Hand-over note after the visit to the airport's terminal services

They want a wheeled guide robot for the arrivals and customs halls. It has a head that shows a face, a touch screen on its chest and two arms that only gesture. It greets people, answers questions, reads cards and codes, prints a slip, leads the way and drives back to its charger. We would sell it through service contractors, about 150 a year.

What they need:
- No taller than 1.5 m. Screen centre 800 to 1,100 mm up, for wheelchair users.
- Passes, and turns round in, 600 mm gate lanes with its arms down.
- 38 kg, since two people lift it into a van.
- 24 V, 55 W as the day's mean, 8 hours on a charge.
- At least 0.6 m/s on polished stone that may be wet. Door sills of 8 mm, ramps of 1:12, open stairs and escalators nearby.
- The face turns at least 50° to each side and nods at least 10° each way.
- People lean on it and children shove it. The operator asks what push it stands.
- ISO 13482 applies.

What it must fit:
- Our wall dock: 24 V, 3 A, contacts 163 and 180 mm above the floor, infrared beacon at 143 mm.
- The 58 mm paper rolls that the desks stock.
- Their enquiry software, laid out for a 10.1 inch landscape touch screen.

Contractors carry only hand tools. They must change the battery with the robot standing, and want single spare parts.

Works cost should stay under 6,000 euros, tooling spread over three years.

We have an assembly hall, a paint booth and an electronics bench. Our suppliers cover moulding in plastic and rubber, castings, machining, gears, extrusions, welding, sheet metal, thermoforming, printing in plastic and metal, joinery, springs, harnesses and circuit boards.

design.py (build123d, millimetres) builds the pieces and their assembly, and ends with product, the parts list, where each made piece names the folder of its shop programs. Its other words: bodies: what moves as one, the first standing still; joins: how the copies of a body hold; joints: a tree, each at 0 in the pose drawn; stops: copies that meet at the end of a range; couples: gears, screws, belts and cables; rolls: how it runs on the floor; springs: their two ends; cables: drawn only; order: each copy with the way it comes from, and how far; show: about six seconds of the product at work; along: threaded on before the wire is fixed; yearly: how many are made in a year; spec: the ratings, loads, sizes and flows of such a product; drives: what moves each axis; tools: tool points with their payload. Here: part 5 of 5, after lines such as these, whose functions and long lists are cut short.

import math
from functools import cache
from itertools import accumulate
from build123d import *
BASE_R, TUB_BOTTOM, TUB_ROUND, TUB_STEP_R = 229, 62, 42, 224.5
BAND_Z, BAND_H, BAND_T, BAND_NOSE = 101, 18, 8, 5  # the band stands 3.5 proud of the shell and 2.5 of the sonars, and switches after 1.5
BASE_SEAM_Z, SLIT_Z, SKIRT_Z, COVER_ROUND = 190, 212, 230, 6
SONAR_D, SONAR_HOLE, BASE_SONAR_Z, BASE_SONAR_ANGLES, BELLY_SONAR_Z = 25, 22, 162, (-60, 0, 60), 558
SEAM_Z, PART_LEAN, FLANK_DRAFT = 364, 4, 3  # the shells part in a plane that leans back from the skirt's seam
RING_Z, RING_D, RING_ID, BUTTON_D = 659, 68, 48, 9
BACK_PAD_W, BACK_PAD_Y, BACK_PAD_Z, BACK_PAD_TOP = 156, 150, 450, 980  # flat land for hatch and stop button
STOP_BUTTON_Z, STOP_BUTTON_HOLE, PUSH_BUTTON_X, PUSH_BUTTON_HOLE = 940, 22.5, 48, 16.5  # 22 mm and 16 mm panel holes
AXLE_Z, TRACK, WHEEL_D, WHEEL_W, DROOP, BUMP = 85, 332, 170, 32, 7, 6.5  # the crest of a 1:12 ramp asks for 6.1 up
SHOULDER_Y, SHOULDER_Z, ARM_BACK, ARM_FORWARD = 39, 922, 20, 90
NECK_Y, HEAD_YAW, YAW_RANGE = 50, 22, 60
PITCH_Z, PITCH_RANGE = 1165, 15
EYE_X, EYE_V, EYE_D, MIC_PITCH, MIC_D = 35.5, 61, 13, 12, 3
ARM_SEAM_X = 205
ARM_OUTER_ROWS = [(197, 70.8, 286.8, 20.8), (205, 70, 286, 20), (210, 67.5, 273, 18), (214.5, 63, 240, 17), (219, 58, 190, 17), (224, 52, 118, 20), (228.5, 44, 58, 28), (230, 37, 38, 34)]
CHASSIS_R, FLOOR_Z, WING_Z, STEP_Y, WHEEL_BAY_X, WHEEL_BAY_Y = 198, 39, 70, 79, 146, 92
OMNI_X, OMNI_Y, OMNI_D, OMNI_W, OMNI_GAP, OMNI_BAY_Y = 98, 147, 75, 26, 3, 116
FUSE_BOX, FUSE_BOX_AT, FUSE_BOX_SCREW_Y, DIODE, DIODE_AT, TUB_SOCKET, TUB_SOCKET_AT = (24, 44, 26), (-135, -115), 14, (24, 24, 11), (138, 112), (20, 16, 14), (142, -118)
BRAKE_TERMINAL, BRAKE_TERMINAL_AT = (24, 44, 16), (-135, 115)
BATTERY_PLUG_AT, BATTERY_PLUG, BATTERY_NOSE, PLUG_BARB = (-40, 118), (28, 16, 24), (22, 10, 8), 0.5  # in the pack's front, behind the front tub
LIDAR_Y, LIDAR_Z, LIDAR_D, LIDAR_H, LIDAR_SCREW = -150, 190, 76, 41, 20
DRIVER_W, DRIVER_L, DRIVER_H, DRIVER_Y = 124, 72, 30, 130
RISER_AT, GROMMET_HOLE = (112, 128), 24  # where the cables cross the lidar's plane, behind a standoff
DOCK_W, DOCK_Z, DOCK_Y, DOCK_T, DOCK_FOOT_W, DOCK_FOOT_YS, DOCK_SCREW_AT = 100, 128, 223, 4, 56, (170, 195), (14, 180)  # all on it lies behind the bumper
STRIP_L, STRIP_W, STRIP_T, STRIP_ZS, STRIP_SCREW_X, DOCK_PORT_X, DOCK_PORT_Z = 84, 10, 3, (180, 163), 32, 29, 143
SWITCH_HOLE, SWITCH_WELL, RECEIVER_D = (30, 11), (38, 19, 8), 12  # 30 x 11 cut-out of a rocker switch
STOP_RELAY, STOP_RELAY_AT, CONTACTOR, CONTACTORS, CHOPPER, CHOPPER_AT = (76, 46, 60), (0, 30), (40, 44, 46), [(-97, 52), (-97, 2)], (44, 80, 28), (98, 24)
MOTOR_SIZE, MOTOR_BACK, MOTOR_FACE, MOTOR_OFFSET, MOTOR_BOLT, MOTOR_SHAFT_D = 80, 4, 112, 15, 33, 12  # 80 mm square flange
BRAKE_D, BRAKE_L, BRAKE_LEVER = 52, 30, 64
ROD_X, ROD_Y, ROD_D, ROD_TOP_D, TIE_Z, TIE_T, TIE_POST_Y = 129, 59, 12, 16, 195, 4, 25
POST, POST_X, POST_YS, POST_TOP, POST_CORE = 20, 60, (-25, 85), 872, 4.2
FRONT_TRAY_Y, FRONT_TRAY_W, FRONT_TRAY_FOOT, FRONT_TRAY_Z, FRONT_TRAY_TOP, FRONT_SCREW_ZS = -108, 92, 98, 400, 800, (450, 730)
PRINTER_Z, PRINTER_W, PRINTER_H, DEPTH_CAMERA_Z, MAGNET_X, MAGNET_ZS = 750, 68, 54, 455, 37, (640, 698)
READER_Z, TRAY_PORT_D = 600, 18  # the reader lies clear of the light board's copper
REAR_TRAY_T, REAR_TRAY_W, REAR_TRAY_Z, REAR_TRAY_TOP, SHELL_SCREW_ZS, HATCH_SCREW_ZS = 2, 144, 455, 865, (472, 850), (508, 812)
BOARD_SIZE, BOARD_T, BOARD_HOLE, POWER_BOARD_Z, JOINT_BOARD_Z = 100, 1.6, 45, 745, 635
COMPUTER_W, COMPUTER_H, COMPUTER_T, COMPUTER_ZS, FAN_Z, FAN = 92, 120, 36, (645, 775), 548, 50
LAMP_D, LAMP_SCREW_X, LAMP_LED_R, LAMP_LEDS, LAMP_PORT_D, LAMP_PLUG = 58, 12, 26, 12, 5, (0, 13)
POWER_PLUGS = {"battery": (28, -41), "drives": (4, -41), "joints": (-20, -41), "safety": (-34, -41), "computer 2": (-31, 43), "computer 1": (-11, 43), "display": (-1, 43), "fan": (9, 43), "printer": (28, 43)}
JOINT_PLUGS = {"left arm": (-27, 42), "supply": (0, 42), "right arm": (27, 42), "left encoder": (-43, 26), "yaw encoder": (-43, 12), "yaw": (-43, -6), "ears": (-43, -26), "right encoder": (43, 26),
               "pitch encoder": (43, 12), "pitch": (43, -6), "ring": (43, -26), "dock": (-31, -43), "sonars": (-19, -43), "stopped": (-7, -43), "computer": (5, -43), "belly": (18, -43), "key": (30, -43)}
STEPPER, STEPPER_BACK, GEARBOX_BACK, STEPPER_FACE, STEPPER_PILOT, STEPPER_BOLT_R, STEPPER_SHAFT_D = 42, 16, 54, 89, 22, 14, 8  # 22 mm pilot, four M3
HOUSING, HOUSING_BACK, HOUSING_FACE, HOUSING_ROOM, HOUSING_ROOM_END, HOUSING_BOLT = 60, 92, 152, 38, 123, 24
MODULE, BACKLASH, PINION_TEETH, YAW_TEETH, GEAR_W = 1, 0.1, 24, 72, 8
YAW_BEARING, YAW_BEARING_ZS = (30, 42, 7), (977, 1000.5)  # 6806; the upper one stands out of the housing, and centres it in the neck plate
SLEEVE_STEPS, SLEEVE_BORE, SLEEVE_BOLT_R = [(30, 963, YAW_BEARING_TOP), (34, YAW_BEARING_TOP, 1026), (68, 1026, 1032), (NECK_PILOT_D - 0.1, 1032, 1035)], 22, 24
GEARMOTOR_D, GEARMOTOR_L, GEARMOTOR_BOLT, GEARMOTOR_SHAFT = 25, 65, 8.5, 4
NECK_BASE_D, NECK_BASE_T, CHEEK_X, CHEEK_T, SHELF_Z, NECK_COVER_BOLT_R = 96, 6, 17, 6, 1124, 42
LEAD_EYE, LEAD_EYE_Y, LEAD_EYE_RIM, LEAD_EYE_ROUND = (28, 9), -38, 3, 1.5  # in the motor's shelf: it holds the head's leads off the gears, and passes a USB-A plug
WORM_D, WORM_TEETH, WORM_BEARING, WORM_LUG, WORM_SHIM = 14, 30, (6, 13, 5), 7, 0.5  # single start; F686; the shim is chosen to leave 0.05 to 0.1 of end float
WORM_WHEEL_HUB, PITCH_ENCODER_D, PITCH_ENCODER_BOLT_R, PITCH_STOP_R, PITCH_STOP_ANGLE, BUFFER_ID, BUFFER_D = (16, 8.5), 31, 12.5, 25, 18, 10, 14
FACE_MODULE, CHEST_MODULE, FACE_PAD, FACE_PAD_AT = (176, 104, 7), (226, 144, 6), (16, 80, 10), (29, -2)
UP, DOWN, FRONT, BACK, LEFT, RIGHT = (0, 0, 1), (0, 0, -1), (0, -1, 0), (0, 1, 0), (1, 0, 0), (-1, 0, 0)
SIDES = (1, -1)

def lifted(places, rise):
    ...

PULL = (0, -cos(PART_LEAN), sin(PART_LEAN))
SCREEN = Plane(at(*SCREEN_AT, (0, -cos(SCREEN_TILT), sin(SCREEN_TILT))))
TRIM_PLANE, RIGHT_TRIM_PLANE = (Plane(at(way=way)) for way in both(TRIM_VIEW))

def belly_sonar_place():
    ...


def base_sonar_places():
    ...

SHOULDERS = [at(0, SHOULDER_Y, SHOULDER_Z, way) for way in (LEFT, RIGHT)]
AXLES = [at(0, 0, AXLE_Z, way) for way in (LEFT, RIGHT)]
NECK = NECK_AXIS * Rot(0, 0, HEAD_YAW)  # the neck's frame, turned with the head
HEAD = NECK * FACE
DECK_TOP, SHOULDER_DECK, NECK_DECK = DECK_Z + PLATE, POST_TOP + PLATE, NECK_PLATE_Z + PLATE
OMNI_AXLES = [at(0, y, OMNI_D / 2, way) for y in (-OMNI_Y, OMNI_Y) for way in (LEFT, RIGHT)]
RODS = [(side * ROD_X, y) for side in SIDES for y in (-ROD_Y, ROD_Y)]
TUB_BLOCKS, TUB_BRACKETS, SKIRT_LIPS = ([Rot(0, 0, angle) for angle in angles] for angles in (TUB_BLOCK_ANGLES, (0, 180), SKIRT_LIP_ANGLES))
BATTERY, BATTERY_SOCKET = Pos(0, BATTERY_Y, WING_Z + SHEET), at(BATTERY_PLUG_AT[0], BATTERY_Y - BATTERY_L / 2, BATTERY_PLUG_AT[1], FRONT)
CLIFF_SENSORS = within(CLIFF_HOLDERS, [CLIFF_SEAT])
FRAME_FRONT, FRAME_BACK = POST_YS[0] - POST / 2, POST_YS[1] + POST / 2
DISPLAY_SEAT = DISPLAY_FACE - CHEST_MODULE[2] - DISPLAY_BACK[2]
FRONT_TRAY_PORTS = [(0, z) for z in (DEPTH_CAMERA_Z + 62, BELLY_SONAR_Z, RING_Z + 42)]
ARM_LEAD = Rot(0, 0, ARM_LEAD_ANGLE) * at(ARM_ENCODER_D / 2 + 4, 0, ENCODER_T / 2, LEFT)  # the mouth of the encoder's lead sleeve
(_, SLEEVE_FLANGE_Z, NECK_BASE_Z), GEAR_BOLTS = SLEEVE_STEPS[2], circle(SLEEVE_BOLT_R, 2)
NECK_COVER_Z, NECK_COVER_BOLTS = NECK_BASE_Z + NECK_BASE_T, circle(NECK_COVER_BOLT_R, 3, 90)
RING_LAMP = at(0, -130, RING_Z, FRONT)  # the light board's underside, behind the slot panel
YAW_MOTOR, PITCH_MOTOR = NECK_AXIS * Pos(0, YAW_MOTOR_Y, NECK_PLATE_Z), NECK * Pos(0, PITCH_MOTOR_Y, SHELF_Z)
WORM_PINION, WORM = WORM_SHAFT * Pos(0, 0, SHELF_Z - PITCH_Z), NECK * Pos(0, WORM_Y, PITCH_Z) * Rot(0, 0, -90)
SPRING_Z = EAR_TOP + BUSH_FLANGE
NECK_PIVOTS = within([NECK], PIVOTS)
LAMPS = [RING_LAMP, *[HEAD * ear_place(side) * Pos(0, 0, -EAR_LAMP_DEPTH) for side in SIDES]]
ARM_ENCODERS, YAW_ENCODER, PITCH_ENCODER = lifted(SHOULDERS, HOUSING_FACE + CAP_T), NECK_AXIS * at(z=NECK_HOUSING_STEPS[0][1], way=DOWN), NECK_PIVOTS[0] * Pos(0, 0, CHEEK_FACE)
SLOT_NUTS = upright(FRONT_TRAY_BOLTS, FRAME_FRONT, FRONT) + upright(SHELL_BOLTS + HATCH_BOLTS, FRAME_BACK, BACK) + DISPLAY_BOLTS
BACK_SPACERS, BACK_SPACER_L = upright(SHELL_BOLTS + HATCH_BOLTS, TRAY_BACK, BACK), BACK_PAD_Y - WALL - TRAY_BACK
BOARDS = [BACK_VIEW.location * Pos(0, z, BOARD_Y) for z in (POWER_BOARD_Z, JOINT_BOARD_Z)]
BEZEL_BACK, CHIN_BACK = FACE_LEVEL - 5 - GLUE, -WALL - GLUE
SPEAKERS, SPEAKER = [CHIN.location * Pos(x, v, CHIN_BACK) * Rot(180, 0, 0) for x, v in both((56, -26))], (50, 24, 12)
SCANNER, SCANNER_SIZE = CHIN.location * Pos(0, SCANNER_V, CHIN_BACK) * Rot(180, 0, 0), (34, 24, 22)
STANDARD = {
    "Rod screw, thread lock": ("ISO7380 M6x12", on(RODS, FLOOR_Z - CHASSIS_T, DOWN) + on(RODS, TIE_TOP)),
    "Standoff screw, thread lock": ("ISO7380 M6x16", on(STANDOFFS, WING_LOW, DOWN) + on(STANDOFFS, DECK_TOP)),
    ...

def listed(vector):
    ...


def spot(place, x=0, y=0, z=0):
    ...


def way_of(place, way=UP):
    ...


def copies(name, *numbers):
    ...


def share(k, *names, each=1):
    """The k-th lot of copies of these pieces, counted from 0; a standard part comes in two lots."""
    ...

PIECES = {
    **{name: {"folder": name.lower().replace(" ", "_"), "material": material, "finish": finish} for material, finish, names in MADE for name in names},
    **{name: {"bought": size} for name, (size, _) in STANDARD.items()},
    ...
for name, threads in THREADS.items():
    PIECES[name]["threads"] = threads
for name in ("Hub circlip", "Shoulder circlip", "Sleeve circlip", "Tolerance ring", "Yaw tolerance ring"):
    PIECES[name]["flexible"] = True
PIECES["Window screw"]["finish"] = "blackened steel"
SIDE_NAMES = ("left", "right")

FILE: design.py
BODIES = {
    "base": ["Chassis-1"],
    **{f"{side} carrier": share(k, "Wheel carrier", "Wheel spacer", "Wheel motor", "Motor screw, thread lock") + share(k, "Bush", each=4) + share(k, "Wheel bearing", each=2) for k, side in enumerate(SIDE_NAMES)},
    **{f"{side} wheel": share(k, "Wheel hub", "Hub circlip", "Wheel motor shaft", "Wheel rim", "Tyre", "Wheel screw, thread lock", "Key screw, thread lock") + share(k, "Wheel bearing ring", each=2) for k, side in enumerate(SIDE_NAMES)},
    **{f"omni wheel {k + 1}": share(k, "Omni wheel") for k in range(len(OMNI_AXLES))},
    **{f"{side} arm": share(k, "Shoulder shaft", "Shoulder motor shaft", "Slip coupling", "Coupling screw, thread lock", "Shoulder circlip", "Shoulder encoder ring", "Arm stop pin", "Arm core", "Arm screw, thread lock", "Inner arm shell", "Outer arm shell", "Arm cap")
       + share(k, "Shoulder bearing ring", each=2) + [f"{side.title()} arm pad-1"] for k, side in enumerate(SIDE_NAMES)},
    "yaw pinion": ["Yaw pinion-1", "Yaw tolerance ring-1", "Pinion hub-1", "Pinion screw, thread lock-1", "Yaw motor shaft-1"],
    "neck": share(0, "Neck sleeve", "Sleeve circlip", "Yaw gear", "Yaw encoder ring", "Neck bracket", "Pitch motor", "Pitch encoder", "Neck cover") + share(0, "Yaw bearing ring", "Worm bearing", "Pitch bearing", "Pitch buffer", each=2)
    + share(1, "Gearmotor screw") + [copy for name in ("Yaw stop pin", "Sleeve insert", "Sleeve screw, thread lock", "Gear screw, thread lock", "Pitch encoder screw", "Neck cover screw") for copy in copies(name)],
    "pitch pinion": ["Pinion-1", "Pinion screw, thread lock-2", "Pitch motor shaft-1"],
    "worm": ["Worm-1", "Worm screw, thread lock-1", "Worm shaft-1", "Worm shim-1", "Pinion-2", "Pinion screw, thread lock-3", *copies("Worm bearing ring", 1, 2)],
    "head": share(0, "Pitch pin", "Worm wheel", "Tolerance ring", "Head lip", "Pitch encoder ring", "Left head bracket", "Right head bracket", "Front head shell", "Face bezel", "Face lens", "Face display", "Camera bar", "Rear head shell", "Head anchor", "Left ear", "Right ear")
    + share(0, "Pitch bearing ring", "Pitch spacer", "Head hub", "Clinch nut", "Head spacer", "Face pad", each=2) + copies("Light board", 2, 3) + copies("Lamp screw", 3, 4, 5, 6)
    + [copy for name in ("Head hub screw, thread lock", "Bracket screw, thread lock", "Bezel insert", "Bezel screw", "Head screw") for copy in copies(name)],
}


def joined(how, pieces, to):
    """Each of the pieces to one copy, or to its share of several."""
    to = [to] if isinstance(to, str) else to
    return [[piece, to[k * len(to) // len(pieces)], how] for k, piece in enumerate(pieces)]


TWO, FOUR = (1, 2), (1, 2, 3, 4)
BOSSES = ["Left lower boss-1", "Right lower boss-1", "Left upper boss-1", "Right upper boss-1"]
LIPS = ["Left flank lip-1", "Right flank lip-1", "Left shoulder lip-1", "Right shoulder lip-1"]
LIP_INSERTS = [copies("Lip insert", *numbers) for numbers in ((1, 3), (2, 4), (5,), (6,))]
JOINS = [
    *joined("press", copies("Bush", *range(1, 9)), copies("Wheel carrier", *TWO)),
    *joined("press", copies("Wheel bearing ring", *FOUR), copies("Wheel hub", *TWO)),  # this seat, the shoulder shafts' and the sleeve's are k5, and drawn at nominal size
    *joined("press", copies("Shoulder bearing ring", *FOUR), copies("Shoulder shaft", *TWO)),
    *joined("glue", copies("Shoulder encoder ring", *TWO), copies("Shoulder shaft", *TWO)),
    *joined("press", copies("Arm stop pin"), copies("Shoulder shaft", *TWO)),
    *joined("press", copies("Arm stop post"), copies("Shoulder housing", *TWO)),
    *joined("press", [*copies("Yaw bearing ring", *TWO), "Yaw stop pin-1"], "Neck sleeve-1"),
    ["Yaw encoder ring-1", "Neck sleeve-1", "glue"],
    *joined("press", copies("Yaw stop post"), "Neck plate-1"),
    *joined("press", copies("Sleeve insert"), "Neck bracket-1"),  # all inserts are set in hot, and not pressed cold
    *joined("glue", [*copies("Worm bearing", *TWO), *copies("Pitch bearing", *TWO)], "Neck bracket-1"),
    *joined("press", copies("Board standoff"), "Rear tray-1"),  # these and the clinch nuts are clinched: the sheet flows into their groove
    *joined("press", copies("Boss insert"), BOSSES),
    *joined("press", copies("Bezel insert"), "Face bezel-1"),
    *joined("press", copies("Tub insert"), copies("Tub bracket", *TWO)),
    *joined("press", copies("Window insert"), "Window frame-1"),
    *[join for inserts, lip in zip(LIP_INSERTS, LIPS) for join in joined("press", inserts, lip)],
    *joined("press", copies("Tray pin"), copies("Frame post", *FOUR)),
    *joined("press", copies("Collar insert"), "Collar-1"),
    *joined("press", copies("Clinch nut", *TWO), share(0, "Left head bracket", "Right head bracket")),
    *joined("press", copies("Worm bearing ring", *TWO), "Worm shaft-1"),  # on this shaft and on the pitch pin a push fit on h6 bar, with retaining compound
    *joined("press", copies("Pitch bearing ring", *TWO), "Pitch pin-1"),
    ["Pitch encoder ring-1", "Head hub-1", "glue"],
    *joined("press", copies("Pitch buffer", *TWO), "Neck bracket-1"),  # stretched by 4% over its horn
    *joined("press", share(0, "Worm wheel", "Pitch pin"), "Tolerance ring-1"),  # a slipping clutch, and no fixed join
    *joined("press", share(0, "Yaw pinion", "Pinion hub"), "Yaw tolerance ring-1"),  # likewise
    ["Main switch-1", "Dock panel-1", "snap"],
    ["Battery plug-1", "Battery-1", "snap"],
    ["Dock receiver-1", "Dock panel-1", "glue"],
    ["Display gasket-1", "Chest display-1", "glue"],
    *joined("glue", copies("Face pad", *TWO), "Face display-1"),  # the head brackets press on them
    *joined("snap", copies("Grommet", 1, 2, 3), ["Deck-1", "Deck-1", "Shoulder plate-1"]),
    *joined("snap", copies("Tray grommet", 1, 2, 3), "Front tray-1"),
    *joined("snap", copies("Arm cap", *TWO), copies("Arm core", *TWO)),  # its barbs have 45 degree ramps, and let go at about 20 N
    ["Battery pad-1", "Battery strap-1", "glue"],
    ["Head lip-1", "Front head shell-1", "glue"],
    ["Lidar mask-1", "Base cover-1", "glue"],
    *joined("snap", copies("Sonar", *FOUR), ["Front tub-1", "Front tub-1", "Front tub-1", "Front shell-1"]),
    *joined("glue", [*copies("Tub block", 3, 4), "Contact strip-1"], "Front tub-1"),
    *joined("glue", [*copies("Tub block", *TWO), "Contact strip-2"], "Rear tub-1"),
    *joined("glue", [*copies("Skirt block", *FOUR, 5), *copies("Skirt lip", *FOUR, 5, 6)], "Skirt-1"),
    *joined("glue", [*BOSSES, *LIPS, *share(0, "Left trim", "Right trim", "Window frame", "Scanner", "Microphone cover"), *copies("Speaker", *TWO)], "Front shell-1"),
    *joined("glue", [*copies("Magnet"), "Light ring-1", "Ring button-1"], "Slot panel-1"),
    *joined("magnet", copies("Magnet"), "Front tray-1"),
    *[join for name in ("Inner arm shell", "Outer arm shell") for join in joined("glue", copies(name, *TWO), copies("Arm core", *TWO))],
    *[join for pieces in (copies("Inner arm shell", *TWO), ["Left arm pad-1", "Right arm pad-1"]) for join in joined("glue", pieces, copies("Outer arm shell", *TWO))],
    *joined("glue", share(0, "Front head shell", "Face lens"), "Face bezel-1"),
    *joined("snap", share(0, "Face display", "Camera bar"), "Face bezel-1"),
    *joined("glue", share(0, "Head anchor", "Left ear", "Right ear"), "Rear head shell-1"),
]


def hinge(name, on_body, moves, place, axis=None, **more):
    return {"name": name, "type": "hinge", "on": on_body, "moves": moves, "at": spot(place), "axis": list(axis or way_of(place)), **more}


JOINTS = [
    *[{"name": f"{side} suspension", "type": "slide", "on": "base", "moves": f"{side} carrier", "at": spot(axle, z=ROD_X), "axis": list(UP), "range": [-DROOP, BUMP]} for side, axle in zip(SIDE_NAMES, AXLES)],
    *[hinge(f"{side} wheel", f"{side} carrier", f"{side} wheel", axle * Pos(0, 0, ROD_X), LEFT) for side, axle in zip(SIDE_NAMES, AXLES)],
    *[hinge(f"omni wheel {k + 1}", "base", f"omni wheel {k + 1}", place, LEFT) for k, place in enumerate(lifted(OMNI_AXLES, OMNI_X))],
    *[hinge(f"{side} shoulder", "base", f"{side} arm", frame * Pos(0, 0, HOUSING_FACE - 13), RIGHT, range=[-ARM_BACK, ARM_FORWARD]) for side, frame in zip(SIDE_NAMES, SHOULDERS)],
    hinge("head yaw", "base", "neck", NECK * Pos(0, 0, YAW_BEARING_ZS[1]), range=[-YAW_RANGE - HEAD_YAW, YAW_RANGE - HEAD_YAW]),
    hinge("head pitch", "neck", "head", NECK_PIVOTS[0], range=[-PITCH_RANGE, PITCH_RANGE]),
    hinge("yaw pinion", "base", "yaw pinion", YAW_MOTOR),
    hinge("worm", "neck", "worm", WORM),
    hinge("pitch pinion", "neck", "pitch pinion", PITCH_MOTOR),
]
DRIVES = [
    *[{"joint": f"{side} wheel", "by": share(k, "Wheel motor", "Wheel motor shaft"), "rated": 5, "peak": 10, "speed": 480, "brake": True} for k, side in enumerate(SIDE_NAMES)],
    *[{"joint": f"{side} shoulder", "by": share(k, "Shoulder motor", "Shoulder motor shaft"), "rated": 2, "peak": 2.5, "speed": 60} for k, side in enumerate(SIDE_NAMES)],
    {"joint": "head yaw", "by": share(0, "Yaw motor", "Yaw motor shaft"), "rated": 1, "peak": 2, "speed": 60},
    {"joint": "head pitch", "by": share(0, "Pitch motor", "Pitch motor shaft"), "rated": 2, "peak": 3, "speed": 40},
]


def put(pieces, way=UP, travel=80):
    return {"put": [pieces] if isinstance(pieces, str) else pieces, "from": listed(Vector(way).normalized()), "travel": travel}


def moved(pieces, *moves):
    """Put in by several straight moves, named from the piece's place outward."""
    return {"put": [pieces] if isinstance(pieces, str) else pieces, "path": [listed(Vector(way) * length) for way, length in moves]}


def group(name, *steps):
    return {"group": name, "steps": [one for step in steps for one in (step if isinstance(step, list) else [step])]}


def fit(*names, travel=50, back=False):
    """Standard parts along their own axes: all copies of a piece, or lists of copies."""
    ways = {}
    for copy in (copy for name in names for copy in (copies(name) if isinstance(name, str) else name)):
        piece, number = copy.rsplit("-", 1)
        ways.setdefault(tuple(way_of(STANDARD[piece][1][int(number) - 1], DOWN if back else UP)), []).append(copy)
    return [put(pieces, way, travel) for way, pieces in ways.items()]


def bearing(name, number, way, travel=80):
    return put([f"{name} bearing-{number}", f"{name} bearing ring-{number}"], way, travel)


def wheel_drive(k):
    out, inward = (LEFT, RIGHT)[::SIDES[k]]
    bushes = share(k, "Bush", each=4)
    return [group(f"{SIDE_NAMES[k]} wheel drive", put(share(k, "Wheel carrier")), put(bushes[::2]), put(bushes[1::2], DOWN), put(share(k, "Wheel hub"), out), bearing("Wheel", 2 * k + 2, inward), bearing("Wheel", 2 * k + 1, inward),
                  put(share(k, "Hub circlip"), inward), put(share(k, "Wheel spacer"), inward), put(share(k, "Wheel motor", "Wheel motor shaft"), inward), fit(share(k, "Motor screw, thread lock", "Key screw, thread lock"), travel=70),
                  put(share(k, "Wheel rim", "Tyre"), out), fit(share(k, "Wheel screw, thread lock")))]


def shoulder_drive(k):
    out, inward = (LEFT, RIGHT)[::SIDES[k]]
    side = SIDE_NAMES[k]
    return [group(f"{side} shoulder shaft", put(share(k, "Shoulder shaft")), put(share(k, "Shoulder encoder", "Shoulder encoder ring"), inward), fit(share(k, "Arm stop pin")), put(share(k, "Bearing cap"), inward),
                  bearing("Shoulder", 2 * k + 2, inward), put(share(k, "Shoulder spacer"), inward), bearing("Shoulder", 2 * k + 1, inward), put(share(k, "Shoulder circlip"), inward)),
            group(f"{side} shoulder motor", put(share(k, "Shoulder motor", "Shoulder motor shaft")), put(share(k, "Motor plate"), out), fit(share(k, "Stepper screw")), put(share(k, "Slip coupling"), out), fit(share(k, "Coupling screw, thread lock")[:1])),
            group(f"{side} shoulder", put(share(k, "Shoulder housing")), fit(share(k, "Arm stop post")), put(f"@{side} shoulder shaft", out), fit(share(k, "Arm encoder screw")),
                  put(f"@{side} shoulder motor", inward), fit(share(k, "Motor plate screw"), travel=100), fit(share(k, "Coupling screw, thread lock")[1:])),
            group(f"{side} arm", put(share(k, "Arm core")), put(share(k, "Inner arm shell"), inward), put(share(k, "Outer arm shell"), out), put(f"{side.title()} arm pad-1", FRONT))]


NECK_LEFT, NECK_RIGHT, NECK_FRONT, NECK_BACK = (way_of(NECK, way) for way in (LEFT, RIGHT, FRONT, BACK))
FACE_OUT, FACE_IN = way_of(HEAD), way_of(HEAD, DOWN)
ORDER = group(
    "robot",
    put("Chassis-1"), put(copies("Deck standoff", *range(1, 7))), fit(share(0, "Standoff screw, thread lock")),
    [step for k, end in enumerate(("front", "rear")) for step in (
        group(f"{end} axle", put(share(k, "Axle beam")), [put(share(n, "Omni axle", "Omni wheel"), way_of(OMNI_AXLES[n])) for n in (2 * k, 2 * k + 1)]), put(f"@{end} axle", DOWN))], fit("Beam screw, thread lock"),
    put(share(0, "Wheel driver", "Fuse box", "Brake terminal", "Charge diode", "Tub socket")), fit("Driver screw", "Fuse screw"),
    group("dock", put("Dock panel-1"), put(copies("Charging strip", *TWO), BACK), fit("Strip screw"), fit("Strip nut"), put(share(0, "Main switch", "Charging socket", "Dock receiver"), BACK), fit("Socket nut")),
    put("@dock", BACK), fit("Dock screw", travel=130),
    wheel_drive(0), wheel_drive(1),
    [step for k, side in enumerate(SIDE_NAMES) for step in (  # the carrier lines the rods up while their screws are tightened
        group(f"{side} suspension", put(f"@{side} wheel drive"), put(share(k, "Guide rod", each=2), UP, 160), put(share(k, "Spring", each=2), UP, 120), put(share(k, "Tie plate")),
              fit(copies("Rod screw, thread lock", 2 * k + 5, 2 * k + 6)), put(share(k, "Droop buffer", each=2), DOWN)),
        put(f"@{side} suspension", UP, 200))], fit(share(0, "Rod screw, thread lock")),
    [step for k, side in enumerate(SIDE_NAMES) for step in (group(f"{side} tub bracket", put(share(k, "Tub bracket")), fit(share(k, "Tub insert"))), put(f"@{side} tub bracket", UP, 110))], fit("Tub bracket screw"),
    put("Battery tray-1"),
    group("lidar", put("Battery strap-1"), put("Battery pad-1", DOWN, 130), put("Lidar-1"), fit("Lidar screw", travel=130)), put("@lidar", UP, 170), fit("Strap screw", travel=170),
    put("Battery-1", FRONT, 180), moved("Battery gate-1", (UP, 10), (FRONT, 80)), fit("Gate screw", travel=170), put("Battery plug-1", FRONT, 40),  # the 20 A fuse goes in last of all
    put(copies("Cover spacer", *FOUR)),
    group("cover", put("Base cover-1"), put("Lidar mask-1", DOWN)), put("@cover"), fit("Cover screw"),
    [group(f"floor sensor {k + 1}", put(share(k, "Sensor holder")), put(share(k, "Floor sensor"), way_of(place)), put(share(k, "Floor sensor nut"), way_of(place, DOWN))) for k, place in enumerate(CLIFF_SENSORS)],
    group("frame", put("Deck-1"), put(copies("Grommet", *TWO)), put([*share(0, "Safety relay", "Brake chopper"), *copies("Contactor", *TWO)]), fit("Deck unit screw"),
          [put(f"@floor sensor {n}") for n in FOUR], fit("Holder screw"), put(copies("Frame post", *FOUR)), fit(share(0, "Post screw"))),
    put("@frame"), fit(share(1, "Standoff screw, thread lock")),
    group("skirt", put("Skirt-1"), put(copies("Skirt block", *FOUR, 5), DOWN), [moved(f"Skirt lip-{k + 1}", (way_of(place, RIGHT), 20), (UP, 60)) for k, place in enumerate(SKIRT_LIPS)]), put("@skirt", UP, 700), fit("Skirt screw", travel=130),
    put(copies("Slot nut", *range(1, len(SLOT_NUTS) + 1)), UP, 460), fit("Tray pin"),
    shoulder_drive(0), shoulder_drive(1),
    group("shoulders", put("Shoulder plate-1"), put("Grommet-3"), put("@left shoulder"), put("@right shoulder"), fit("Housing screw")),
    put("@shoulders"), fit(share(1, "Post screw"), travel=140),
    group("worm wheel", put("Worm wheel-1"), put("Tolerance ring-1", NECK_LEFT)),
    group("pitch drive", put("Neck bracket-1"), fit("Sleeve insert"),
          [moved([f"Worm bearing-{k + 1}", f"Worm bearing ring-{k + 1}"], (way, 6), (NECK_BACK, 50)) for k, way in enumerate((UP, DOWN))], put("Worm-1", NECK_BACK), put("Worm shim-1", NECK_BACK),
          put("Worm shaft-1"),  # pressed against a hollow anvil under the lower bearing's inner ring, while pinions and motor are still out
          moved("Pinion-2", (DOWN, 18), (NECK_BACK, 50)), fit("Worm screw, thread lock", ["Pinion screw, thread lock-3"]),
          put(share(0, "Pitch motor", "Pitch motor shaft"), DOWN, 130), fit(share(1, "Gearmotor screw"), travel=80), put("Pinion-1"), fit(["Pinion screw, thread lock-2"]),
          put("@worm wheel", NECK_FRONT), put("Pitch spacer-1", NECK_LEFT), put("Pitch spacer-2", NECK_RIGHT),
          bearing("Pitch", 1, NECK_LEFT), bearing("Pitch", 2, NECK_RIGHT), put("Pitch pin-1", NECK_LEFT, 100),  # pressed against a hollow anvil under the right bearing's inner ring
          put(share(0, "Pitch encoder", "Pitch encoder ring"), NECK_LEFT), fit("Pitch encoder screw"), put("Head hub-1", NECK_LEFT), put("Head hub-2", NECK_RIGHT), fit("Head hub screw, thread lock"),
          put("Pitch buffer-1", NECK_LEFT), put("Pitch buffer-2", NECK_RIGHT)),
    group("yaw pinion", put("Yaw pinion-1"), put("Yaw tolerance ring-1"), put("Pinion hub-1", DOWN)),
    group("collar", put("Collar-1"), fit("Collar insert")),
    group("neck plate", put("Neck plate-1"), fit("Yaw stop post"), put(share(0, "Yaw motor", "Yaw motor shaft"), DOWN), fit(share(0, "Gearmotor screw")), put("@yaw pinion"), fit(["Pinion screw, thread lock-1"])),
    group("neck", put("Neck sleeve-1"), fit("Yaw stop pin"), put("Yaw gear-1", DOWN), fit("Gear screw, thread lock", travel=80), put("@pitch drive"), fit("Sleeve screw, thread lock", travel=80), put("@neck plate", DOWN),
          bearing("Yaw", 2, DOWN), put("Neck spacer-1", DOWN), bearing("Yaw", 1, DOWN),  # each is pressed on by its inner ring, with the sleeve's flange on a forked anvil beside the neck bracket
          put("Sleeve circlip-1", DOWN), put("Neck housing-1", DOWN), fit("Neck housing screw"),  # the housing slides over the outer rings
          put(share(0, "Yaw encoder", "Yaw encoder ring"), DOWN), fit("Yaw encoder screw"), put(copies("Neck pillar", *FOUR), DOWN), fit(share(1, "Pillar screw"), travel=200), put("@collar", UP, 190), fit("Collar screw", travel=150)),
    put("@neck", UP, 100), fit(share(0, "Pillar screw")),
    group("front tray", put("Front tray-1"), put(copies("Tray grommet", 1, 2, 3), FRONT), put(share(0, "Printer", "Card reader", "Depth camera"), FRONT), fit("Unit screw", travel=90)), put("@front tray", FRONT, 200), fit("Tray screw", travel=200),
    group("display", put("Chest display-1"), put("Display gasket-1", SCREEN.z_dir), put("Display bracket-1", -SCREEN.z_dir), fit("Display screw", travel=130)), put("@display", FRONT, 200), fit("Display bracket screw"),
    [step for k, boss_copy in enumerate(BOSSES) for step in (group(boss_copy[:-2].lower(), put(boss_copy), fit([f"Boss insert-{k + 1}"])), put("@" + boss_copy[:-2].lower(), FRONT, 120))], fit("Boss screw", travel=200),
    group("rear tray", put("Rear tray-1"), fit("Board standoff", back=True), put([*copies("Computer", *TWO), "Fan-1"], FRONT), fit("Computer screw", "Fan screw"), put(share(0, "Power board", "Joint board"), BACK), fit("Board screw")),
    put("@rear tray", BACK, 200), put(copies("Back spacer", *range(1, len(BACK_SPACERS) + 1)), BACK, 150),
    [group(lip[:-2].lower(), put(lip), fit(inserts)) for lip, inserts in zip(LIPS, LIP_INSERTS)], group("window frame", put("Window frame-1"), fit("Window insert")),
    group("front shell", put("Front shell-1"), put("@window frame", -Vector(PULL), 220), put([*copies("Speaker", *TWO), "Scanner-1"], BACK, 220),
          put("Depth window-1", PULL), fit("Window screw"), put("Sonar-4", way_of(belly_sonar_place())), put("Left trim-1", TRIM_PLANE.z_dir), put("Right trim-1", RIGHT_TRIM_PLANE.z_dir), put("Microphone cover-1")),
    put("@front shell", PULL, 300),
    group("slot panel", put("Slot panel-1"), put(share(0, "Light ring", "Ring button"), FRONT), put([*copies("Magnet"), "Light board-1"], BACK), fit(copies("Lamp screw", *TWO))), put("@slot panel", FRONT, 120),
    group("rear shell", put("Rear shell-1"), put(["Stop button-1", *copies("Push button", *TWO)], BACK), put(["Stop button nut-1", *copies("Push button nut", *TWO)], FRONT, 140),
          [put("@" + lip[:-2].lower(), PULL) for lip in LIPS], fit("Lip screw")),  # the rear shell is the lips' gluing jig; afterwards it comes off them by its screws
    put("@rear shell", BACK, 250), fit("Shell screw"), put("Hatch-1", BACK), fit("Hatch screw"),
    put("Neck cover-1", UP, 170), fit("Neck cover screw", travel=170),
    [group(f"{side} head bracket", put(f"{side.title()} head bracket-1"), put(share(k, "Clinch nut"), FACE_OUT), put(share(k, "Head spacer"), FACE_IN, 180)) for k, side in enumerate(SIDE_NAMES)],
    group("face", put("Face bezel-1"), fit("Bezel insert"), put(share(0, "Face display", "Camera bar"), FACE_IN), put(copies("Face pad", *TWO), FACE_IN), put("Face lens-1", FACE_OUT), put("Front head shell-1", FACE_OUT, 110), put("Head lip-1", FACE_IN),
          [put(f"@{side} head bracket", FACE_IN, 120) for side in SIDE_NAMES], fit("Bezel screw", travel=200)),
    put("@face", way_of(NECK, (0, -1, 1.1)), 200), fit("Bracket screw, thread lock", travel=120),
    [group(f"{side} ear", put(f"{side.title()} ear-1"), put(f"Light board-{k + 2}", way_of(LAMPS[k + 1], DOWN)), fit(copies("Lamp screw", 2 * k + 3, 2 * k + 4))) for k, side in enumerate(SIDE_NAMES)],
    group("rear head", put("Rear head shell-1"), put("Head anchor-1", FACE_OUT, 150), [put(f"@{side} ear", way_of(LAMPS[k + 1])) for k, side in enumerate(SIDE_NAMES)]),
    put("@rear head", FACE_IN, 200), fit("Head screw", travel=80),
    [step for k, side in enumerate(SIDE_NAMES) for step in (put(f"@{side} arm", way_of(SHOULDERS[k])), *fit(share(k, "Arm screw, thread lock")), put(share(k, "Arm cap"), way_of(SHOULDERS[k])))],
    group("front tub", put("Front tub-1"), put(copies("Tub block", 3, 4), BACK, 200), [put(f"Sonar-{k + 1}", way_of(place)) for k, place in enumerate(base_sonar_places())], put("Contact strip-1", FRONT, 240)),
    group("rear tub", put("Rear tub-1"), put(copies("Tub block", *TWO), FRONT, 200), put("Contact strip-2", BACK, 240)),
    put("@front tub", FRONT, 260), put("@rear tub", BACK, 260), fit("Tub screw"),
)["steps"]

def cable(d, *points):
    """A sheathed lead through points on the base, or (body, point) on another body."""
    points = [point if isinstance(point[0], str) else ("base", point) for point in points]
    spots = [Vector(*point) for _, point in points]
    legs = [(b - a).normalized() for a, b in zip(spots, spots[1:])]
    ways = [(a + b).normalized() for a, b in zip([legs[0], *legs], [*legs, legs[-1]])]
    return {"d": d, "finish": "black rubber", "through": [[body, [round(v, 1) for v in point], listed(way)] for (body, point), way in zip(points, ways)]}


def plug(name, way=1):
    """Onto a plug of the power or the joint board, from below (-1) or from above (1)."""
    board, (u, v) = (BOARDS[0], POWER_PLUGS[name]) if name in POWER_PLUGS else (BOARDS[1], JOINT_PLUGS[name])
    return [spot(board, u, v + way * along, BOARD_T + high) for along, high in ((22, 30), (0, 8), (0, 0))]


def plug_across(name, side):
    """Round a rear post and the tray's edge, onto a plug."""
    x, y, z = plug(name)[-1]
    return [(side * 58, 56, z - 14), (side * 84, 84, z - 10), (side * 72, 122, z - 6), (x + side * 20, y + 28, z - 2), (x, y + 8, z), (x, y, z)]


def riser(side, u, v, x):
    """Up through base cover and deck, and along the rear tray at x."""
    top = (side * RISER_AT[0] + u, RISER_AT[1] + v)
    return [(*top, SLIT_Z - 12), (*top, DECK_TOP + 8), (top[0] - side * 22, top[1] - 12, DECK_TOP + 58), (x + side * 14, 120, SEAM_Z + 20), (x, 130, REAR_TRAY_Z + 20)]


def socket(number, x, z):
    """Onto the front of a computer."""
    return [(x, FRAME_BACK - COMPUTER_T - gap, COMPUTER_ZS[number - 1] + z) for gap in (22, 0)]


def on_body(body, frame, *points):
    return [(body, spot(frame, *point)) for point in points]


def sleeve(u, v):
    """Down the hollow sleeve, to its lower end above the shoulder motors."""
    return [*on_body("neck", NECK, (u, v - 11, NECK_COVER_Z + 11), (u, v, NECK_BASE_Z - 2)), (u, NECK_Y + v, SLEEVE_STEPS[0][1])]


def from_head(u, v, x):
    """A slack loop before the pitch drive, through the shelf's eye, down the neck and through the sleeve."""
    return [*on_body("neck", NECK, (x, LEAD_EYE_Y, SHELF_Z + 10), (x, -32, NECK_COVER_Z + 34)), *sleeve(u, v)]


def down_the_back(x, name):
    return [(x, 112, SHOULDER_DECK + 22), (x, 132, REAR_TRAY_TOP - 20), (plug(name)[0][0], 140, POWER_BOARD_Z + 10), *plug(name)]


def through_the_plate(u, v, x):
    port = (u, SHOULDER_Y + v)
    return [(*port, SHOULDER_DECK + 16), (*port, POST_TOP - 10), (x, 26, POST_TOP - 40), *socket(2, x, 14)]


def terminal(place, unit, x, y, rise=16):
    """Down onto a unit that stands on the deck."""
    return [(place[0] + x, place[1] + y, DECK_TOP + unit[2] + gap) for gap in (rise, 0)]


def over(start, end):
    """An arch between two upright runs, each given from its top downward."""
    a, b = Vector(start[0]), Vector(end[0])
    way, bow = (b - a).normalized(), min(0.3 * (b - a).length, 20)
    return [*start[::-1], tuple(a + (Vector(UP) + way) * bow), tuple(b + (Vector(UP) - way) * bow), *end]


def slit(side, u, v):
    """Down through deck and base cover."""
    return [(side * RISER_AT[0] + u, RISER_AT[1] + v, z) for z in (DECK_TOP + 10, SLIT_Z - 12)]


def driver(x, y):
    return [(x * 1.15, DRIVER_Y + y, DRIVER_TOP + 18), (x, DRIVER_Y + y, DRIVER_TOP)]


def onto(place, unit, x, y, rise=18):
    """Down onto a unit that stands on the chassis."""
    return [(place[0] + x, place[1] + y, WING_Z + unit[2] + gap) for gap in (rise, 0)]


def fuse(x, y, rise=18):
    return onto(FUSE_BOX_AT, FUSE_BOX, x, y, rise)


def brake_terminal(x, y, rise=18):
    return onto(BRAKE_TERMINAL_AT, BRAKE_TERMINAL, x, y, rise)


def from_battery(out):
    """Sideways out of the battery's plug."""
    return [spot(BATTERY_SOCKET, -BATTERY_PLUG[0] / 2 - gap, 0, out) for gap in (0, 14)]


def from_floor_sensor(number):
    return [spot(CLIFF_SENSORS[number - 1], z=z) for z in (28, 40)]


def up_the_back(x, top):
    """From the deck's middle, between the rear posts, and up behind the rear tray."""
    return [(x, 100, SEAM_Z + 10), (x, 128, REAR_TRAY_Z), (x, 140, FAN_Z + 20), (x, 141, top)]


SWITCH_TAIL, SOCKET_TAIL, RECEIVER_TAIL = DOCK_Y - SWITCH_WELL[2] - 26, DOCK_Y - 13, DOCK_Y - 18
DRIVER_TOP, TUB_SOCKET_TOP = WING_Z + DRIVER_H, WING_Z + TUB_SOCKET[2]
(SOCKET_X, SOCKET_Y), BAND_LEAD_Z = TUB_SOCKET_AT, BAND_Z + BAND_H / 2
SONAR_TAILS = [[spot(place, z=-depth) for depth in (18, 26)] for place in [*base_sonar_places(), belly_sonar_place()]]
PORT_YS = (FRONT_TRAY_Y + 4, FRONT_TRAY_Y + 40)

# Rails
#   24 V (29.4 V when full), 14 A with every load on, in 2.5 mm2: battery -> its plug, which is pulled before the pack slides out -> 20 A fuse in the fuse box beside it -> 25 A main switch -> first contactor's inlet, and from there the power board (4 A).
#   Charging, 3 A: socket and dock strips, each through its own diode, so that neither makes the other live -> 5 A fuse -> the battery's charge switch.
#   24 V drives, 10 A, 18 A for a second: two 40 A contactors in series -> wheel driver (7.6 A, brakes 0.4 A), brake chopper, and a 3 A fuse on the power board -> joint board (2.2 A).
#     The chopper holds this rail under 32 V when the robot brakes or is pushed with the contactors open.
#   12 V, three 3 A converters behind the power board's 7.5 A fuse: computer 1 with its USB loads, chest display and fan, 1.7 A; computer 2 with its USB loads and speakers, 1.9 A; printer, 1.3 A.
#   24 V, a 1 A fuse each, ahead of the contactors: safety relay and contactor coils, 0.3 A; the joint board's 5 V converter -> controller, encoders, sonars, dock receiver, touch key and light boards.
#   24 V brake release, 0.4 A, ahead of main switch and 20 A fuse: 1 A fuse in the fuse box -> brake terminal -> release button -> a diode of the brake terminal -> both brake coils.
#   5 V by USB: navigation computer (1) -> lidar, depth camera; dialogue computer (2) -> face display, camera bar, scanner, card reader.
# Drivers and inputs
#   Wheel motors, 3.8 A each, 7.6 A peak in the phases at low speed: the wheel driver, each by one cable for phases, Hall sensors and encoder; CAN from computer 1, and on to the battery's gauge and thermistor.
#   Wheel brakes, 3.6 N m at each wheel (a 1:12 ramp asks 1.5): the driver's brake output -> the safety relay's third contact -> the terminal's other diode -> each coil by its own lead, and back to the driver's minus.
#     So a stop cuts the coils at once, whatever the rolling motors feed back. The release button frees them while it is held; with a flat battery, a lever on each brake does, behind the rear tub.
#   Four floor sensors and two contact strips: an input each on the wheel driver, which stops by itself, also when a lead breaks. Lidar and sonars slow the robot before anything touches.
#   Shoulder motors, 1.2 A: two A4988 modules on the joint board. Yaw and pitch motors, 0.7 A peak: two DRV8871 bridges on the joint board.
#   The four ring encoders, sonars, dock receiver and touch key: inputs of the joint board's controller, which talks to computer 1. Speakers: the amplifier in computer 2.
#   Stop button: two channels into the safety relay, which drops both contactors and the brakes, and tells the joint board. It closes them again only on the reset button, and only if neither has welded.
CABLES = [  # the plugs at their ends are left out
    cable(6, *from_battery(18), (-94, -178, 130), (-116, -162, 140), (-130, -142, 137), *fuse(0, -15, 26)),
    cable(6, *fuse(0, 15)[::-1], (-122, -84, 146), (-90, -58, 162), (-62, 30, 162), (-50, 110, 146), (-35, 166, DOCK_PORT_Z), (-DOCK_PORT_X - 4.4, SWITCH_TAIL, DOCK_PORT_Z)),
    cable(6, (4.4 - DOCK_PORT_X, SWITCH_TAIL, DOCK_PORT_Z), (-25, 164, DOCK_PORT_Z + 4), (-50, 136, 160), (-96, 124, 176), *over([(-108, 120, 310), *slit(-1, 3, -4)], terminal(CONTACTORS[0], CONTACTOR, 0, 14, 30))),
    cable(6, *over(*[terminal(place, CONTACTOR, 0, -14, 30) for place in CONTACTORS])),
    cable(6, *over(terminal(CONTACTORS[1], CONTACTOR, -12, 14, 30), [(-119, 118, 296), *slit(-1, -5, -2)]), (-98, 130, 160), *driver(-44, 0)),
    cable(4, *over(terminal(CONTACTORS[1], CONTACTOR, 8, 9, 32), terminal(CHOPPER_AT, CHOPPER, 0, -20, 44))),
    cable(5, *terminal(CONTACTORS[0], CONTACTOR, 8, 14, 30)[::-1], (-70, 62, 336), (-36, 68, 354), *up_the_back(-28, JOINT_BOARD_Z), *plug("battery", -1)),
    cable(5, *terminal(CONTACTORS[1], CONTACTOR, 8, 16, 30)[::-1], (-70, 28, 336), (-24, 58, 352), *up_the_back(-6, JOINT_BOARD_Z), *plug("drives", -1)),
    cable(3, *terminal(STOP_RELAY_AT, STOP_RELAY, 32, 16)[::-1], *up_the_back(36, JOINT_BOARD_Z), *plug("safety", -1)),
    cable(2.5, *terminal(STOP_RELAY_AT, STOP_RELAY, 8, 16)[::-1], *up_the_back(7, FAN_Z + 20)[:2], *plug("stopped", -1)),
    *[cable(3, *over(terminal(STOP_RELAY_AT, STOP_RELAY, -32, v), terminal(place, CONTACTOR, 15, -8, 26))) for place, v in zip(CONTACTORS, (8, -6))],
    *[cable(d, (x, BACK_PAD_Y - tail, STOP_BUTTON_Z - below), (x, 122, STOP_BUTTON_Z - 34), (u, 134, REAR_TRAY_TOP - 40), *up_the_back(u, POWER_BOARD_Z)[::-1], *terminal(STOP_RELAY_AT, STOP_RELAY, u / 2, 16))
      for d, x, tail, below, u in ((4, 0, 24, 11, -42), (2.5, PUSH_BUTTON_X, 24, 8, 44))],
    cable(2.5, (-PUSH_BUTTON_X, BACK_PAD_Y - 24, STOP_BUTTON_Z - 8), (-PUSH_BUTTON_X, 122, STOP_BUTTON_Z - 34), (-49, 134, REAR_TRAY_TOP - 40), *up_the_back(-48, POWER_BOARD_Z)[:0:-1], *riser(-1, 5, 3, -48)[3::-1], (-116, 138, 150), *brake_terminal(6, 17)),
    cable(2.5, *fuse(-7, 6)[::-1], (-132, -88, 158), (-104, -64, 180), (-98, 50, 180), (-128, 86, 152), *brake_terminal(-6, -17)),
    cable(2.5, *terminal(STOP_RELAY_AT, STOP_RELAY, -30, 18)[::-1], (-40, 58, 325), (-58, 66, 320), (-82, 82, 298), (-102, 124, 272), *slit(-1, 0, 2), (-128, 134, 156), *brake_terminal(-6, 17)),
    cable(2.5, *driver(-54, 12)[::-1], (-92, 140, 130), (-120, 126, 122), *brake_terminal(6, 6)),
    *[cable(2.5, *brake_terminal(6, y, rise)[::-1], *way, (side * 24, 62, 112), *on_body(f"{name} carrier", axle, *[(side * (BRAKE_D / 2 + gap), MOTOR_OFFSET, MOTOR_BACK + BRAKE_L / 2) for gap in (14, 0)]))
      for side, name, axle, y, rise, way in zip(SIDES, SIDE_NAMES, AXLES, (-6, -17), (26, 16), ([(-118, 86, 130), (-60, 86, 128), (4, 82, 122)], [(-116, 84, 118), (-50, 80, 122)]))],
    cable(4, (DOCK_PORT_X, SOCKET_TAIL, DOCK_PORT_Z), (DOCK_PORT_X, 190, DOCK_PORT_Z), (32, 160, 138), (80, 142, 126), (122, 126, 118), *onto(DIODE_AT, DIODE, -5, 6)),
    *[cable(2, (side * STRIP_SCREW_X, DOCK_Y + STRIP_T - 12, z), (side * STRIP_SCREW_X, 204, z), (18 + side * 8, 170, z - 12), (80, 150, 136 + side * 3), (130, 132, 122 + side * 3), *onto(DIODE_AT, DIODE, 5 + 2 * side, 6))
      for side, z in zip(SIDES, STRIP_ZS)],
    cable(4, *onto(DIODE_AT, DIODE, 0, -6, 24)[::-1], (122, 86, 134), (60, 84, 140), (-40, 76, 142), (-86, 30, 168), (-96, -60, 171), (-126, -90, 158), *fuse(0, 2, 26)),
    cable(3, *from_battery(10), (-82, -156, 128), (-80, -90, 160), (-54, -20, 174), (-36, 50, 172), (-14, 96, 150), *driver(-8, -10)),
    *[cable(6, (side * 20, DRIVER_Y - DRIVER_L / 2, 86), (side * 22, 78, 90), (side * 40, 66, 118), (f"{name} carrier", (side * 52, 48, 128)), (f"{name} carrier", (side * 54, 29, 124.5))) for side, name in zip(SIDES, SIDE_NAMES)],
    cable(3, (40, DRIVER_Y, WING_Z + DRIVER_H), (42, DRIVER_Y, 116), (100, 128, 162), *riser(1, 0, 0, 30)[:3], (30, 104, SEAM_Z + 30), (24, 50, FAN_Z - 40), *socket(1, 24, -36)),
    cable(4, (0, LIDAR_Y + LIDAR_D / 2, 199), (0, -88, 199), (50, 20, 186), (100, 118, 178), *riser(1, -4, -4, 20)[:3], (20, 100, SEAM_Z + 30), (10, 46, FAN_Z - 40), *socket(1, 10, -36)),
    *[cable(2.5, *from_floor_sensor(number), *way, *slit(side, u, v), (side * 94, 122 + v, 164), *driver(side * x, -14))
      for number, side, u, v, x, way in ((1, 1, -5, 3, 22, [(74, 106, 284), (96, 124, 280)]), (2, -1, 1, 6, 22, [(-72, 108, 282), (-94, 132, 278)]),
                                         (3, -1, -4, 5, 32, [(-70, -92, 284), (-134, -30, 270), (-138, 80, 270), (-122, 124, 268)]), (4, 1, 5, 4, 32, [(70, -92, 284), (134, -30, 276), (138, 80, 276), (124, 122, 268)]))],
    *[cable(3, *SONAR_TAILS[k], (side * 140, -130, 148), (side * 70, -184, 140), (side * 16, -194, 152), *SONAR_TAILS[1][::-1]) for k, side in ((0, -1), (2, 1))],
    cable(3, *SONAR_TAILS[2], (160, -100, 140), (130, -160, 128), (96, -176, 112), (110, -166, 100), (SOCKET_X - 4, SOCKET_Y - 10, 104), (SOCKET_X - 3, SOCKET_Y - 3, TUB_SOCKET_TOP)),  # with slack to draw the tub off
    cable(2.5, (0, -TUB_STEP_R - 1, BAND_LEAD_Z), (0, -208, BAND_LEAD_Z), (50, -198, 104), (130, -160, 112), (176, -112, 116), (160, -112, 108), (SOCKET_X + 3, SOCKET_Y - 3, TUB_SOCKET_TOP)),
    cable(3, (SOCKET_X - 3, SOCKET_Y + 3, TUB_SOCKET_TOP), (138, -110, 112), (128, -86, 156), (100, -70, 178), (96, 80, 178), (98, 116, 180), *riser(1, 5, -2, 19), *plug("sonars", -1)),
    cable(2.5, (SOCKET_X + 3, SOCKET_Y + 3, TUB_SOCKET_TOP), (143, -108, 112), (128, -82, 150), (94, -62, 168), (86, 70, 168), *driver(50, -22)),
    cable(2.5, (0, TUB_STEP_R + 1, BAND_LEAD_Z), (0, 212, BAND_LEAD_Z), (-22, 214, 100), (-70, 196, 98), (-120, 160, 110), (-84, 160, 128), *driver(-50, 24)),  # likewise
    cable(2.5, (0, RECEIVER_TAIL, DOCK_PORT_Z), (0, 186, DOCK_PORT_Z), (26, 152, 152), (100, 138, 168), *riser(1, 0, 6, 31), *plug("dock", -1)),
    cable(5, *plug("joints", -1)[:0:-1], (10, 130, POWER_BOARD_Z - 54), *plug("supply")[1:]),
    cable(3, *socket(1, -20, -40)[::-1], *plug_across("computer", -1)),
    *[cable(4, *socket(number, 30, 40)[::-1], *plug_across(f"computer {number}", 1)) for number in TWO],
    cable(4, *socket(1, 0, 40)[::-1], (0, 20, sum(COMPUTER_ZS) / 2), *socket(2, 0, -40)),
    cable(2.5, (-FAN / 2, FRAME_BACK - 5, FAN_Z), (-36, 84, FAN_Z + 4), (-50, 50, FAN_Z + 70), *plug_across("fan", -1)),
    cable(4, (-20, FRONT_TRAY_Y + 58, PRINTER_Z), (-20, -10, PRINTER_Z + 4), *plug_across("printer", -1)),
    cable(3, (16, FRONT_TRAY_Y + 58, PRINTER_Z), *socket(2, 16, -22)),
    cable(3, (9, FRONT_TRAY_Y - 8, READER_Z - 20), (6, FRONT_TRAY_Y - 8, READER_Z - 34), *[(3.3, y, BELLY_SONAR_Z + 1) for y in PORT_YS], (12, 0, RING_Z + 20), *socket(2, 14, -48)),
    cable(3, (0, FRONT_TRAY_Y - 12, DEPTH_CAMERA_Z + 45), (0, FRONT_TRAY_Y - 11, DEPTH_CAMERA_Z + 52), *[(0, y, FRONT_TRAY_PORTS[0][1]) for y in PORT_YS], *socket(1, -4, -36)),
    cable(3, *SONAR_TAILS[3], *[(0, y, BELLY_SONAR_Z) for y in PORT_YS], *plug_across("belly", -1)),
    cable(2, spot(RING_LAMP, *LAMP_PLUG), spot(RING_LAMP, -1, LAMP_PLUG[1] + 12, -7), *[(-4, y, FRONT_TRAY_PORTS[2][1]) for y in PORT_YS], (-30, 20, RING_Z), *plug_across("ring", -1)),
    cable(1.5, spot(RING_LAMP, z=BOARD_T + 3), spot(RING_LAMP, z=-2), spot(RING_LAMP, -6, 8, -9), spot(RING_LAMP, -4, 34, -12), *[(-1, y, FRONT_TRAY_PORTS[2][1] + 4) for y in PORT_YS], (-24, 20, RING_Z - 10), *plug_across("key", -1)),
    *[cable(d, *[spot(SCREEN.location, x, -20, DISPLAY_SEAT - gap) for gap in (0, 18)], (x, -52, POST_TOP - 22), (x, 0, POST_TOP - 48), *end) for d, x, end in ((5, -8, socket(2, -8, 34)), (3, 22, plug_across("display", 1)))],
    *[cable(2.5, spot(place, z=SPEAKER[2]), spot(place, z=SPEAKER[2] + 12), (side * 38, -50, POST_TOP - 38), *socket(2, side * 36, 52)) for side, place in zip(SIDES, SPEAKERS)],
    cable(3, spot(SCANNER, z=SCANNER_SIZE[2]), spot(SCANNER, z=SCANNER_SIZE[2] + 14), (6, -30, POST_TOP - 40), *socket(2, 8, 48)),
    *[cable(4, (side * 26, SHOULDER_Y + STEPPER / 2, SHOULDER_Z), (side * 26, 82, SHOULDER_Z - 2), *down_the_back(side * 27, f"{name} arm")) for side, name in zip(SIDES, SIDE_NAMES)],
    *[cable(3, *[spot(frame * ARM_LEAD, 0, inward, out) for inward, out in ((0, 0), (0, 9), (-5, 20), (-17, 25))], (side * 112, SHOULDER_Y + 14 + side * 32, SHOULDER_Z + 38), (side * 84, 96, SHOULDER_Z + 22),
            (side * 66, 110, SHOULDER_DECK + 30), *down_the_back(side * 45, f"{name} encoder")[1:])
      for side, name, frame in zip(SIDES, SIDE_NAMES, ARM_ENCODERS)],
    cable(3, spot(YAW_MOTOR, 4, 0, -GEARMOTOR_L), spot(YAW_MOTOR, 5, 1, -GEARMOTOR_L - 16), *down_the_back(12, "yaw")),
    cable(3, (16, NECK_Y + 23, 969.5), (21, NECK_Y + 31, 967), (21, NECK_Y + 46, 940), *down_the_back(20, "yaw encoder")),
    cable(2.5, *on_body("neck", PITCH_MOTOR, (0, 5, -GEARMOTOR_L), (0, 7, -GEARMOTOR_L - 20)), (0, NECK_Y + 6, SLEEVE_STEPS[0][1]), (-2, 70, SHOULDER_Z), *down_the_back(-12, "pitch")),
    cable(2.5, *on_body("neck", NECK, (28, -PITCH_ENCODER_D / 2, PITCH_Z), (28, -24, PITCH_Z - 3)), *from_head(5, 3, 11), (4, 70, SHOULDER_Z - 10), *down_the_back(-19, "pitch encoder")),
    cable(4, *on_body("head", HEAD, *[(0, 30, z) for z in (BEZEL_BACK - FACE_MODULE[2], -34)], (0, 4, -76)), *from_head(0, -4, 0), *through_the_plate(-3, -2, -20)),
    cable(3, *on_body("head", HEAD, *[(0, EYE_V, z) for z in (BEZEL_BACK - 8, -34)], (6, 16, -84)), *from_head(4, -2, 5), *through_the_plate(3, 2, 22)),
    cable(2.5, *on_body("head", LAMPS[2], (*LAMP_PLUG, 0), (*LAMP_PLUG, -14)), *on_body("head", HEAD, (-70, 44, -118), (-22, 36, -100), (-8, 4, -90)), *from_head(-5, 1, -6), (-6, 70, SHOULDER_Z - 20), *down_the_back(4, "ears")),
    cable(2.5, *on_body("head", LAMPS[1], (*LAMP_PLUG, 0), (*LAMP_PLUG, -14)), *on_body("head", HEAD, (64, 60, -136), (0, 74, -136), (-64, 60, -136)), *on_body("head", LAMPS[2], (2, LAMP_PLUG[1], -14), (2, LAMP_PLUG[1], 0))),
]

product = {
    "name": "Airport guide service robot",
    "yearly": 150,
    "pieces": PIECES,
    "bodies": BODIES,
    "joins": JOINS,
    "joints": JOINTS,
    "drives": DRIVES,
    "tools": [{"on": f"Outer arm shell-{k + 1}", "at": spot(frame, 0, -ARM_OUTER_ROWS[1][2], ARM_SEAM_X), "payload_kg": 0} for k, frame in enumerate(SHOULDERS)],  # the arms only point
    "stops": [{"joint": f"{side} suspension", "at": end, "between": [f"Bush-{4 * k + bush}", f"{piece}-{2 * k + 1}"]} for k, side in enumerate(SIDE_NAMES) for end, bush, piece in ((-DROOP, 2, "Droop buffer"), (BUMP, 1, "Guide rod"))],
    "couples": [{"follows": "yaw pinion", "drive": "head yaw", "ratio": -YAW_TEETH / PINION_TEETH, "between": ["Yaw pinion-1", "Yaw gear-1"]},
                {"follows": "worm", "drive": "head pitch", "ratio": -WORM_TEETH, "between": ["Worm-1", "Worm wheel-1"]},
                {"follows": "pitch pinion", "drive": "worm", "ratio": -1, "between": ["Pinion-1", "Pinion-2"]}],
    "springs": [{"copy": f"Spring-{k + 1}", "from": [f"{SIDE_NAMES[k // 2]} carrier", [x, y, SPRING_Z]], "to": ["base", [x, y, TIE_Z]]} for k, (x, y) in enumerate(RODS)],
    "rolls": {"along": list(FRONT), "wheels": [[f"{side} wheel", f"Tyre-{k + 1}"] for k, side in enumerate(SIDE_NAMES)] + [[f"omni wheel {n}", f"Omni wheel-{n}"] for n in FOUR]},
    "cables": CABLES,
    "order": ORDER,
    "show": [{"move": {"roll": 500, "head yaw": -HEAD_YAW}, "seconds": 1.5}, {"light": True, "seconds": 0.3}, {"move": {"head pitch": 12, "left shoulder": 30, "right shoulder": 30}, "seconds": 0.9},
             {"move": {"head pitch": -8, "head yaw": -65, "right shoulder": 85, "left shoulder": -15}, "seconds": 1.5}, {"move": {"roll": 1000, "head pitch": 0, "head yaw": 0, "left shoulder": 0, "right shoulder": 0}, "seconds": 1.8}],
    "spec": {"grams": 38000, "volts": 24, "watts": 55, "run_hours": 8},
}
